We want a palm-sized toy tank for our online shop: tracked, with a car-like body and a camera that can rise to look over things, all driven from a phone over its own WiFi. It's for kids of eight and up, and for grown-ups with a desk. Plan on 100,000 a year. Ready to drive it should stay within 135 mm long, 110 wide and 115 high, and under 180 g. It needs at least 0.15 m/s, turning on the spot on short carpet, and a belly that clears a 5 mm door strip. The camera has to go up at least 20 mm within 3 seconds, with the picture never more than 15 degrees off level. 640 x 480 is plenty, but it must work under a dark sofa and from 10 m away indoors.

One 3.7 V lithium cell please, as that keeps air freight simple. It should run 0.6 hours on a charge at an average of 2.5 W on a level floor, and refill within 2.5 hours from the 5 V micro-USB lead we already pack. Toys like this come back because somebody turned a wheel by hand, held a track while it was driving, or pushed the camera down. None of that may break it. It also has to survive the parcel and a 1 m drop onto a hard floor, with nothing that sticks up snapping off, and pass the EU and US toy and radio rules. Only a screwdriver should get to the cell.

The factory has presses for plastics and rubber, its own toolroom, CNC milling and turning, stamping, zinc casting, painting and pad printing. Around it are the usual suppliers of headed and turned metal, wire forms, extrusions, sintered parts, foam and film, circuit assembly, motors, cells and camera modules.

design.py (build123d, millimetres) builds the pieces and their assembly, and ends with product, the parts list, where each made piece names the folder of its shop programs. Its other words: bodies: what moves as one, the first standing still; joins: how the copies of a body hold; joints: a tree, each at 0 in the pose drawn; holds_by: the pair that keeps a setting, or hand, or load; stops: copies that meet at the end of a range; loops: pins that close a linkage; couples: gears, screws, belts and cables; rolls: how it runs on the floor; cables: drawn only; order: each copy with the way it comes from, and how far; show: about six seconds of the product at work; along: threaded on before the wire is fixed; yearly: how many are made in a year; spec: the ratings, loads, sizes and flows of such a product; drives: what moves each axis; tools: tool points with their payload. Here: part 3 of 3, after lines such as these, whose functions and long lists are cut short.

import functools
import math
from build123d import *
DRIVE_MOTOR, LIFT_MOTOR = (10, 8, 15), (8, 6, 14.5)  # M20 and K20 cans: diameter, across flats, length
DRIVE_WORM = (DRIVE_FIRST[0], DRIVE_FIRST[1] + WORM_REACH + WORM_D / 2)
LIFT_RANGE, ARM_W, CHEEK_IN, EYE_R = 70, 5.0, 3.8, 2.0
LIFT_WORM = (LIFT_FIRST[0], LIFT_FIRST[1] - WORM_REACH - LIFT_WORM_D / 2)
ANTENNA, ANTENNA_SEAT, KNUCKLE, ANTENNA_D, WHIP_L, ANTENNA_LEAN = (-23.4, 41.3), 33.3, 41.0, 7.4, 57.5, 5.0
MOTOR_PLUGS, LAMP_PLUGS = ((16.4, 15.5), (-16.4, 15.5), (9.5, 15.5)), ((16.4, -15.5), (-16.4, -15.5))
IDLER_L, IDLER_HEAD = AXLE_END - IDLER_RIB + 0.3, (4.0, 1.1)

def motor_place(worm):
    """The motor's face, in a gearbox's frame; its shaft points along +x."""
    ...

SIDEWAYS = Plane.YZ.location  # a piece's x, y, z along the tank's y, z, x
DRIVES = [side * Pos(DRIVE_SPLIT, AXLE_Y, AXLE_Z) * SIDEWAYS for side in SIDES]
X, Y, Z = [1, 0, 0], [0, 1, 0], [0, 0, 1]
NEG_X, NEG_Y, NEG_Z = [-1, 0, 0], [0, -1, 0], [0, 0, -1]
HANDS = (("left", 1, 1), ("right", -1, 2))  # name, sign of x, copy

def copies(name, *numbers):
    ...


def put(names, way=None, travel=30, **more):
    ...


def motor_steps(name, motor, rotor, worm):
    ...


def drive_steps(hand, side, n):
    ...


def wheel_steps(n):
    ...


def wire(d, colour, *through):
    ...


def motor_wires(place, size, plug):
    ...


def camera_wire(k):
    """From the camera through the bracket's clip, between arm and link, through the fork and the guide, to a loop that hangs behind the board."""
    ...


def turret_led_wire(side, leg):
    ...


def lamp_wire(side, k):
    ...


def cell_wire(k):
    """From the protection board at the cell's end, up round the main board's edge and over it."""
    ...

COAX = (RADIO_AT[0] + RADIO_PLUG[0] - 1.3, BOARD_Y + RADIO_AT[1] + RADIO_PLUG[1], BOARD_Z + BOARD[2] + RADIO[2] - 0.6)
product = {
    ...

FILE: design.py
    # Rails: VBUS 5 V 0.3 A from the charge socket to the TP4056 charger, whose red lamp shows beside the socket until the cell is full.
    #   VBAT 3.7 V from the cell, by the battery plug, through an AO3401A transistor to VSW. The power switch turns on either that or the charger,
    #   never both. VSW carries 0.67 A running (0.33 for +3V3, 0.17 for each track): 2.5 W, or 0.6 h from 0.45 Ah.
    #   When all motors start it carries 2.4 A for a moment, and falls to 2.7 V on a nearly empty cell.
    #   +3V3, 0.32 A running and 0.6 A at most, for radio, camera and lamps, from an XC6220 regulator. An ideal diode feeds it from VSW,
    #   and an MT3608 booster holds its input at 3.5 V when VSW falls lower, down to 2.4 V.
    #   The module reads VSW and VBUS: it warns at 3.5 V, and stops the drives at 3.3 V or on the cable.
    # Track motors and lift motor: a DRV8837 bridge each on VSW (1.8 A peak; they stall at 0.7 and 0.4 A), by motor plugs 1, 2 and 3.
    # Camera: USB pair, +3V3 and ground on the camera plug, whose other two ways feed the turret LEDs through the camera's board.
    # Headlamp LEDs, white like the turret's and binned at 2.9 to 3.0 V, 10 mA each: lamp plugs 1 and 2. Antenna: 1.13 mm coaxial lead from the module's U.FL socket.
    # The power switch cuts all drives; the bridges coast unless the module drives them. There are no encoders or brakes.
    # The camera's lead comes with its plug on. With the lift half raised it is laid in from the left, and the plug drops through the link's fork.
    # Its loop feeds the 10 mm that a stroke takes, and lets the plug go in with the shell lifted; the guard keeps it from the gears.
    # The leads of headlamps, lift motor and antenna are cut 25 longer than drawn, for the same lifted shell
    "cables": [
        *(cable for place, plug_at in zip(DRIVES, MOTOR_PLUGS) for cable in motor_wires(place * motor_place(DRIVE_WORM), DRIVE_MOTOR, plug_at)),
        *motor_wires(SIDEWAYS * motor_place(LIFT_WORM), LIFT_MOTOR, MOTOR_PLUGS[2]),
        *(camera_wire(k) for k in range(6)),
        *(turret_led_wire(side, leg) for side in (1, -1) for leg in (1, -1)),
        *(lamp_wire(side, k) for side in (1, -1) for k in range(2)),
        *(cell_wire(k) for k in range(3)),
        wire(1.13, "grey", ("frame", COAX, NEG_X), ("frame", (-25.8, COAX[1] + 4.5, COAX[2] + 1), Y), ("frame", (-24, 5, 30), Y),
             ("frame", (ANTENNA[0], 28, 28.5), Y), ("frame", (ANTENNA[0], ANTENNA[1] - 3.6, 27.6), Y), ("frame", (*ANTENNA, 31.2), Z), ("frame", (*ANTENNA, ANTENNA_SEAT), Z)),
    ],
    "order": [
        *(wheel_steps(n) for n in range(1, 5)),
        *(step for hand in HANDS for step in drive_steps(*hand)),
        motor_steps("lift motor", "Lift motor-1", "Lift motor rotor-1", "Lift worm-1"),
        {"group": "clutch", "steps": [put("Clutch pinion-1"), put("Clutch gear-1", X, 8), put("Clutch spring-1", X, 8), put("Clutch collar-1", X, 5)]},
        {"group": "linkage", "steps": [put("Lift arm-1"), put("Arm sector-1", NEG_Z, 10), put("Link pin-1", X, 12), put("Head bracket-1", NEG_Y, 20),
                                       put("Link pin-2", X, 12), put("Guide link-1", NEG_Z, 15), put("Link pin-3", X, 12)]},
        {"group": "lift", "steps": [put("Right lift case-1"), put([*copies("Gear pin", 5, 6, 7, 8), "Clutch pin-1"], X, 18), put("Lift gear-1", X, 14),
                                    put("Compound gear-5", X, 14), put("@lift motor", X, 14), put("@linkage", X, 16), put("@clutch", X, 16),
                                    put("Left lift case-1", X, 12), put(copies("Gearbox screw", 5, 6), X, 8)]},
        {"group": "turret", "steps": [put("Turret bowl-1"), put([*copies("Turret LED", 1, 2), "Camera-1"], path=[[0, 3, 0], [0, 0, -16]]),
                                      put("Turret floor-1", NEG_Z, 16), put(copies("Turret screw", 1, 2), NEG_Z, 10)]},
        {"group": "top", "steps": [put("Shell-1"), put(["Left headlamp-1", "Right headlamp-1"], NEG_Y, 10), put(["Left tail lamp-1", "Right tail lamp-1"], Y, 10),
                                   put("Left fairing panel-1", X, 25), put("Right fairing panel-1", NEG_X, 25), put(copies("Headlamp LED", 1, 2), NEG_Z, 10),
                                   put(["Antenna base-1", "Antenna knuckle-1", "Antenna whip-1"], Z, 12), put("@lift", NEG_Z, 36), put(copies("Lift screw", 1, 2), NEG_Z, 26),
                                   put("@turret", Z, 18), put(copies("Turret screw", 3, 4), Z, 10), put("Turret cap-1", Z, 10)]},
        {"group": "board", "steps": [put("Main board-1"), put(["WiFi module-1", "Camera plug-1", "Battery plug-1", *copies("Motor plug", 1, 2, 3), *copies("Lamp plug", 1, 2)], Z, 10),
                                     put(["Power switch-1", "Switch knob-1"], NEG_Z, 10), put("Charge socket-1", NEG_Z, 10)]},
        put("Chassis-1"), put(["Left vent-1", "Right vent-1"], NEG_Y, 10),
        *(put(f"Idler axle-{n}", path=[[-side * (IDLER_L + 0.2), 0, 0], [0, 0, 15]]) for _, side, n in HANDS),
        put("@wheel 3", X, 14), put("@wheel 4", NEG_X, 14),  # pressed on while an anvil can still reach the axles' heads
        put("@left drive", Z, 36), put("@right drive", Z, 36), put(copies("Drive screw", 1, 2, 3, 4), Z, 16),
        put("Cell tape-1", Z, 22), put("Battery-1", Z, 22), put("Cell shield-1", Z, 16), put("Cell pad-1", Z, 16),
        put("@board", Z, 22), put(copies("Board screw", 1, 2, 3, 4, 5), Z, 14),
        put("@top", Z, 28), put(copies("Body screw", 1, 2, 3, 4), NEG_Z, 28), put("Grille-1", NEG_Y, 10),
        put(["Side pod-1", *copies("Hub cap", 1, 3)], X, 10), put(["Side pod-2", *copies("Hub cap", 2, 4)], NEG_X, 10),
        put(copies("Track", 1, 2), in_place="opened"),  # closed rings, stretched over the rims
    ],
    "show": [
        {"move": {"roll": 90}, "seconds": 1.4},
        {"move": {"lift": LIFT_RANGE}, "seconds": 1.4},
        {"light": True, "seconds": 0.6},
        {"move": {"roll": 0}, "seconds": 1.4},
        {"move": {"lift": 0}, "seconds": 1.3},
    ],
    "spec": {"size": [97, 120, 100], "grams": 150, "volts": 3.7, "watts": 2.5, "run_hours": 0.6, "use": "toy"},
}
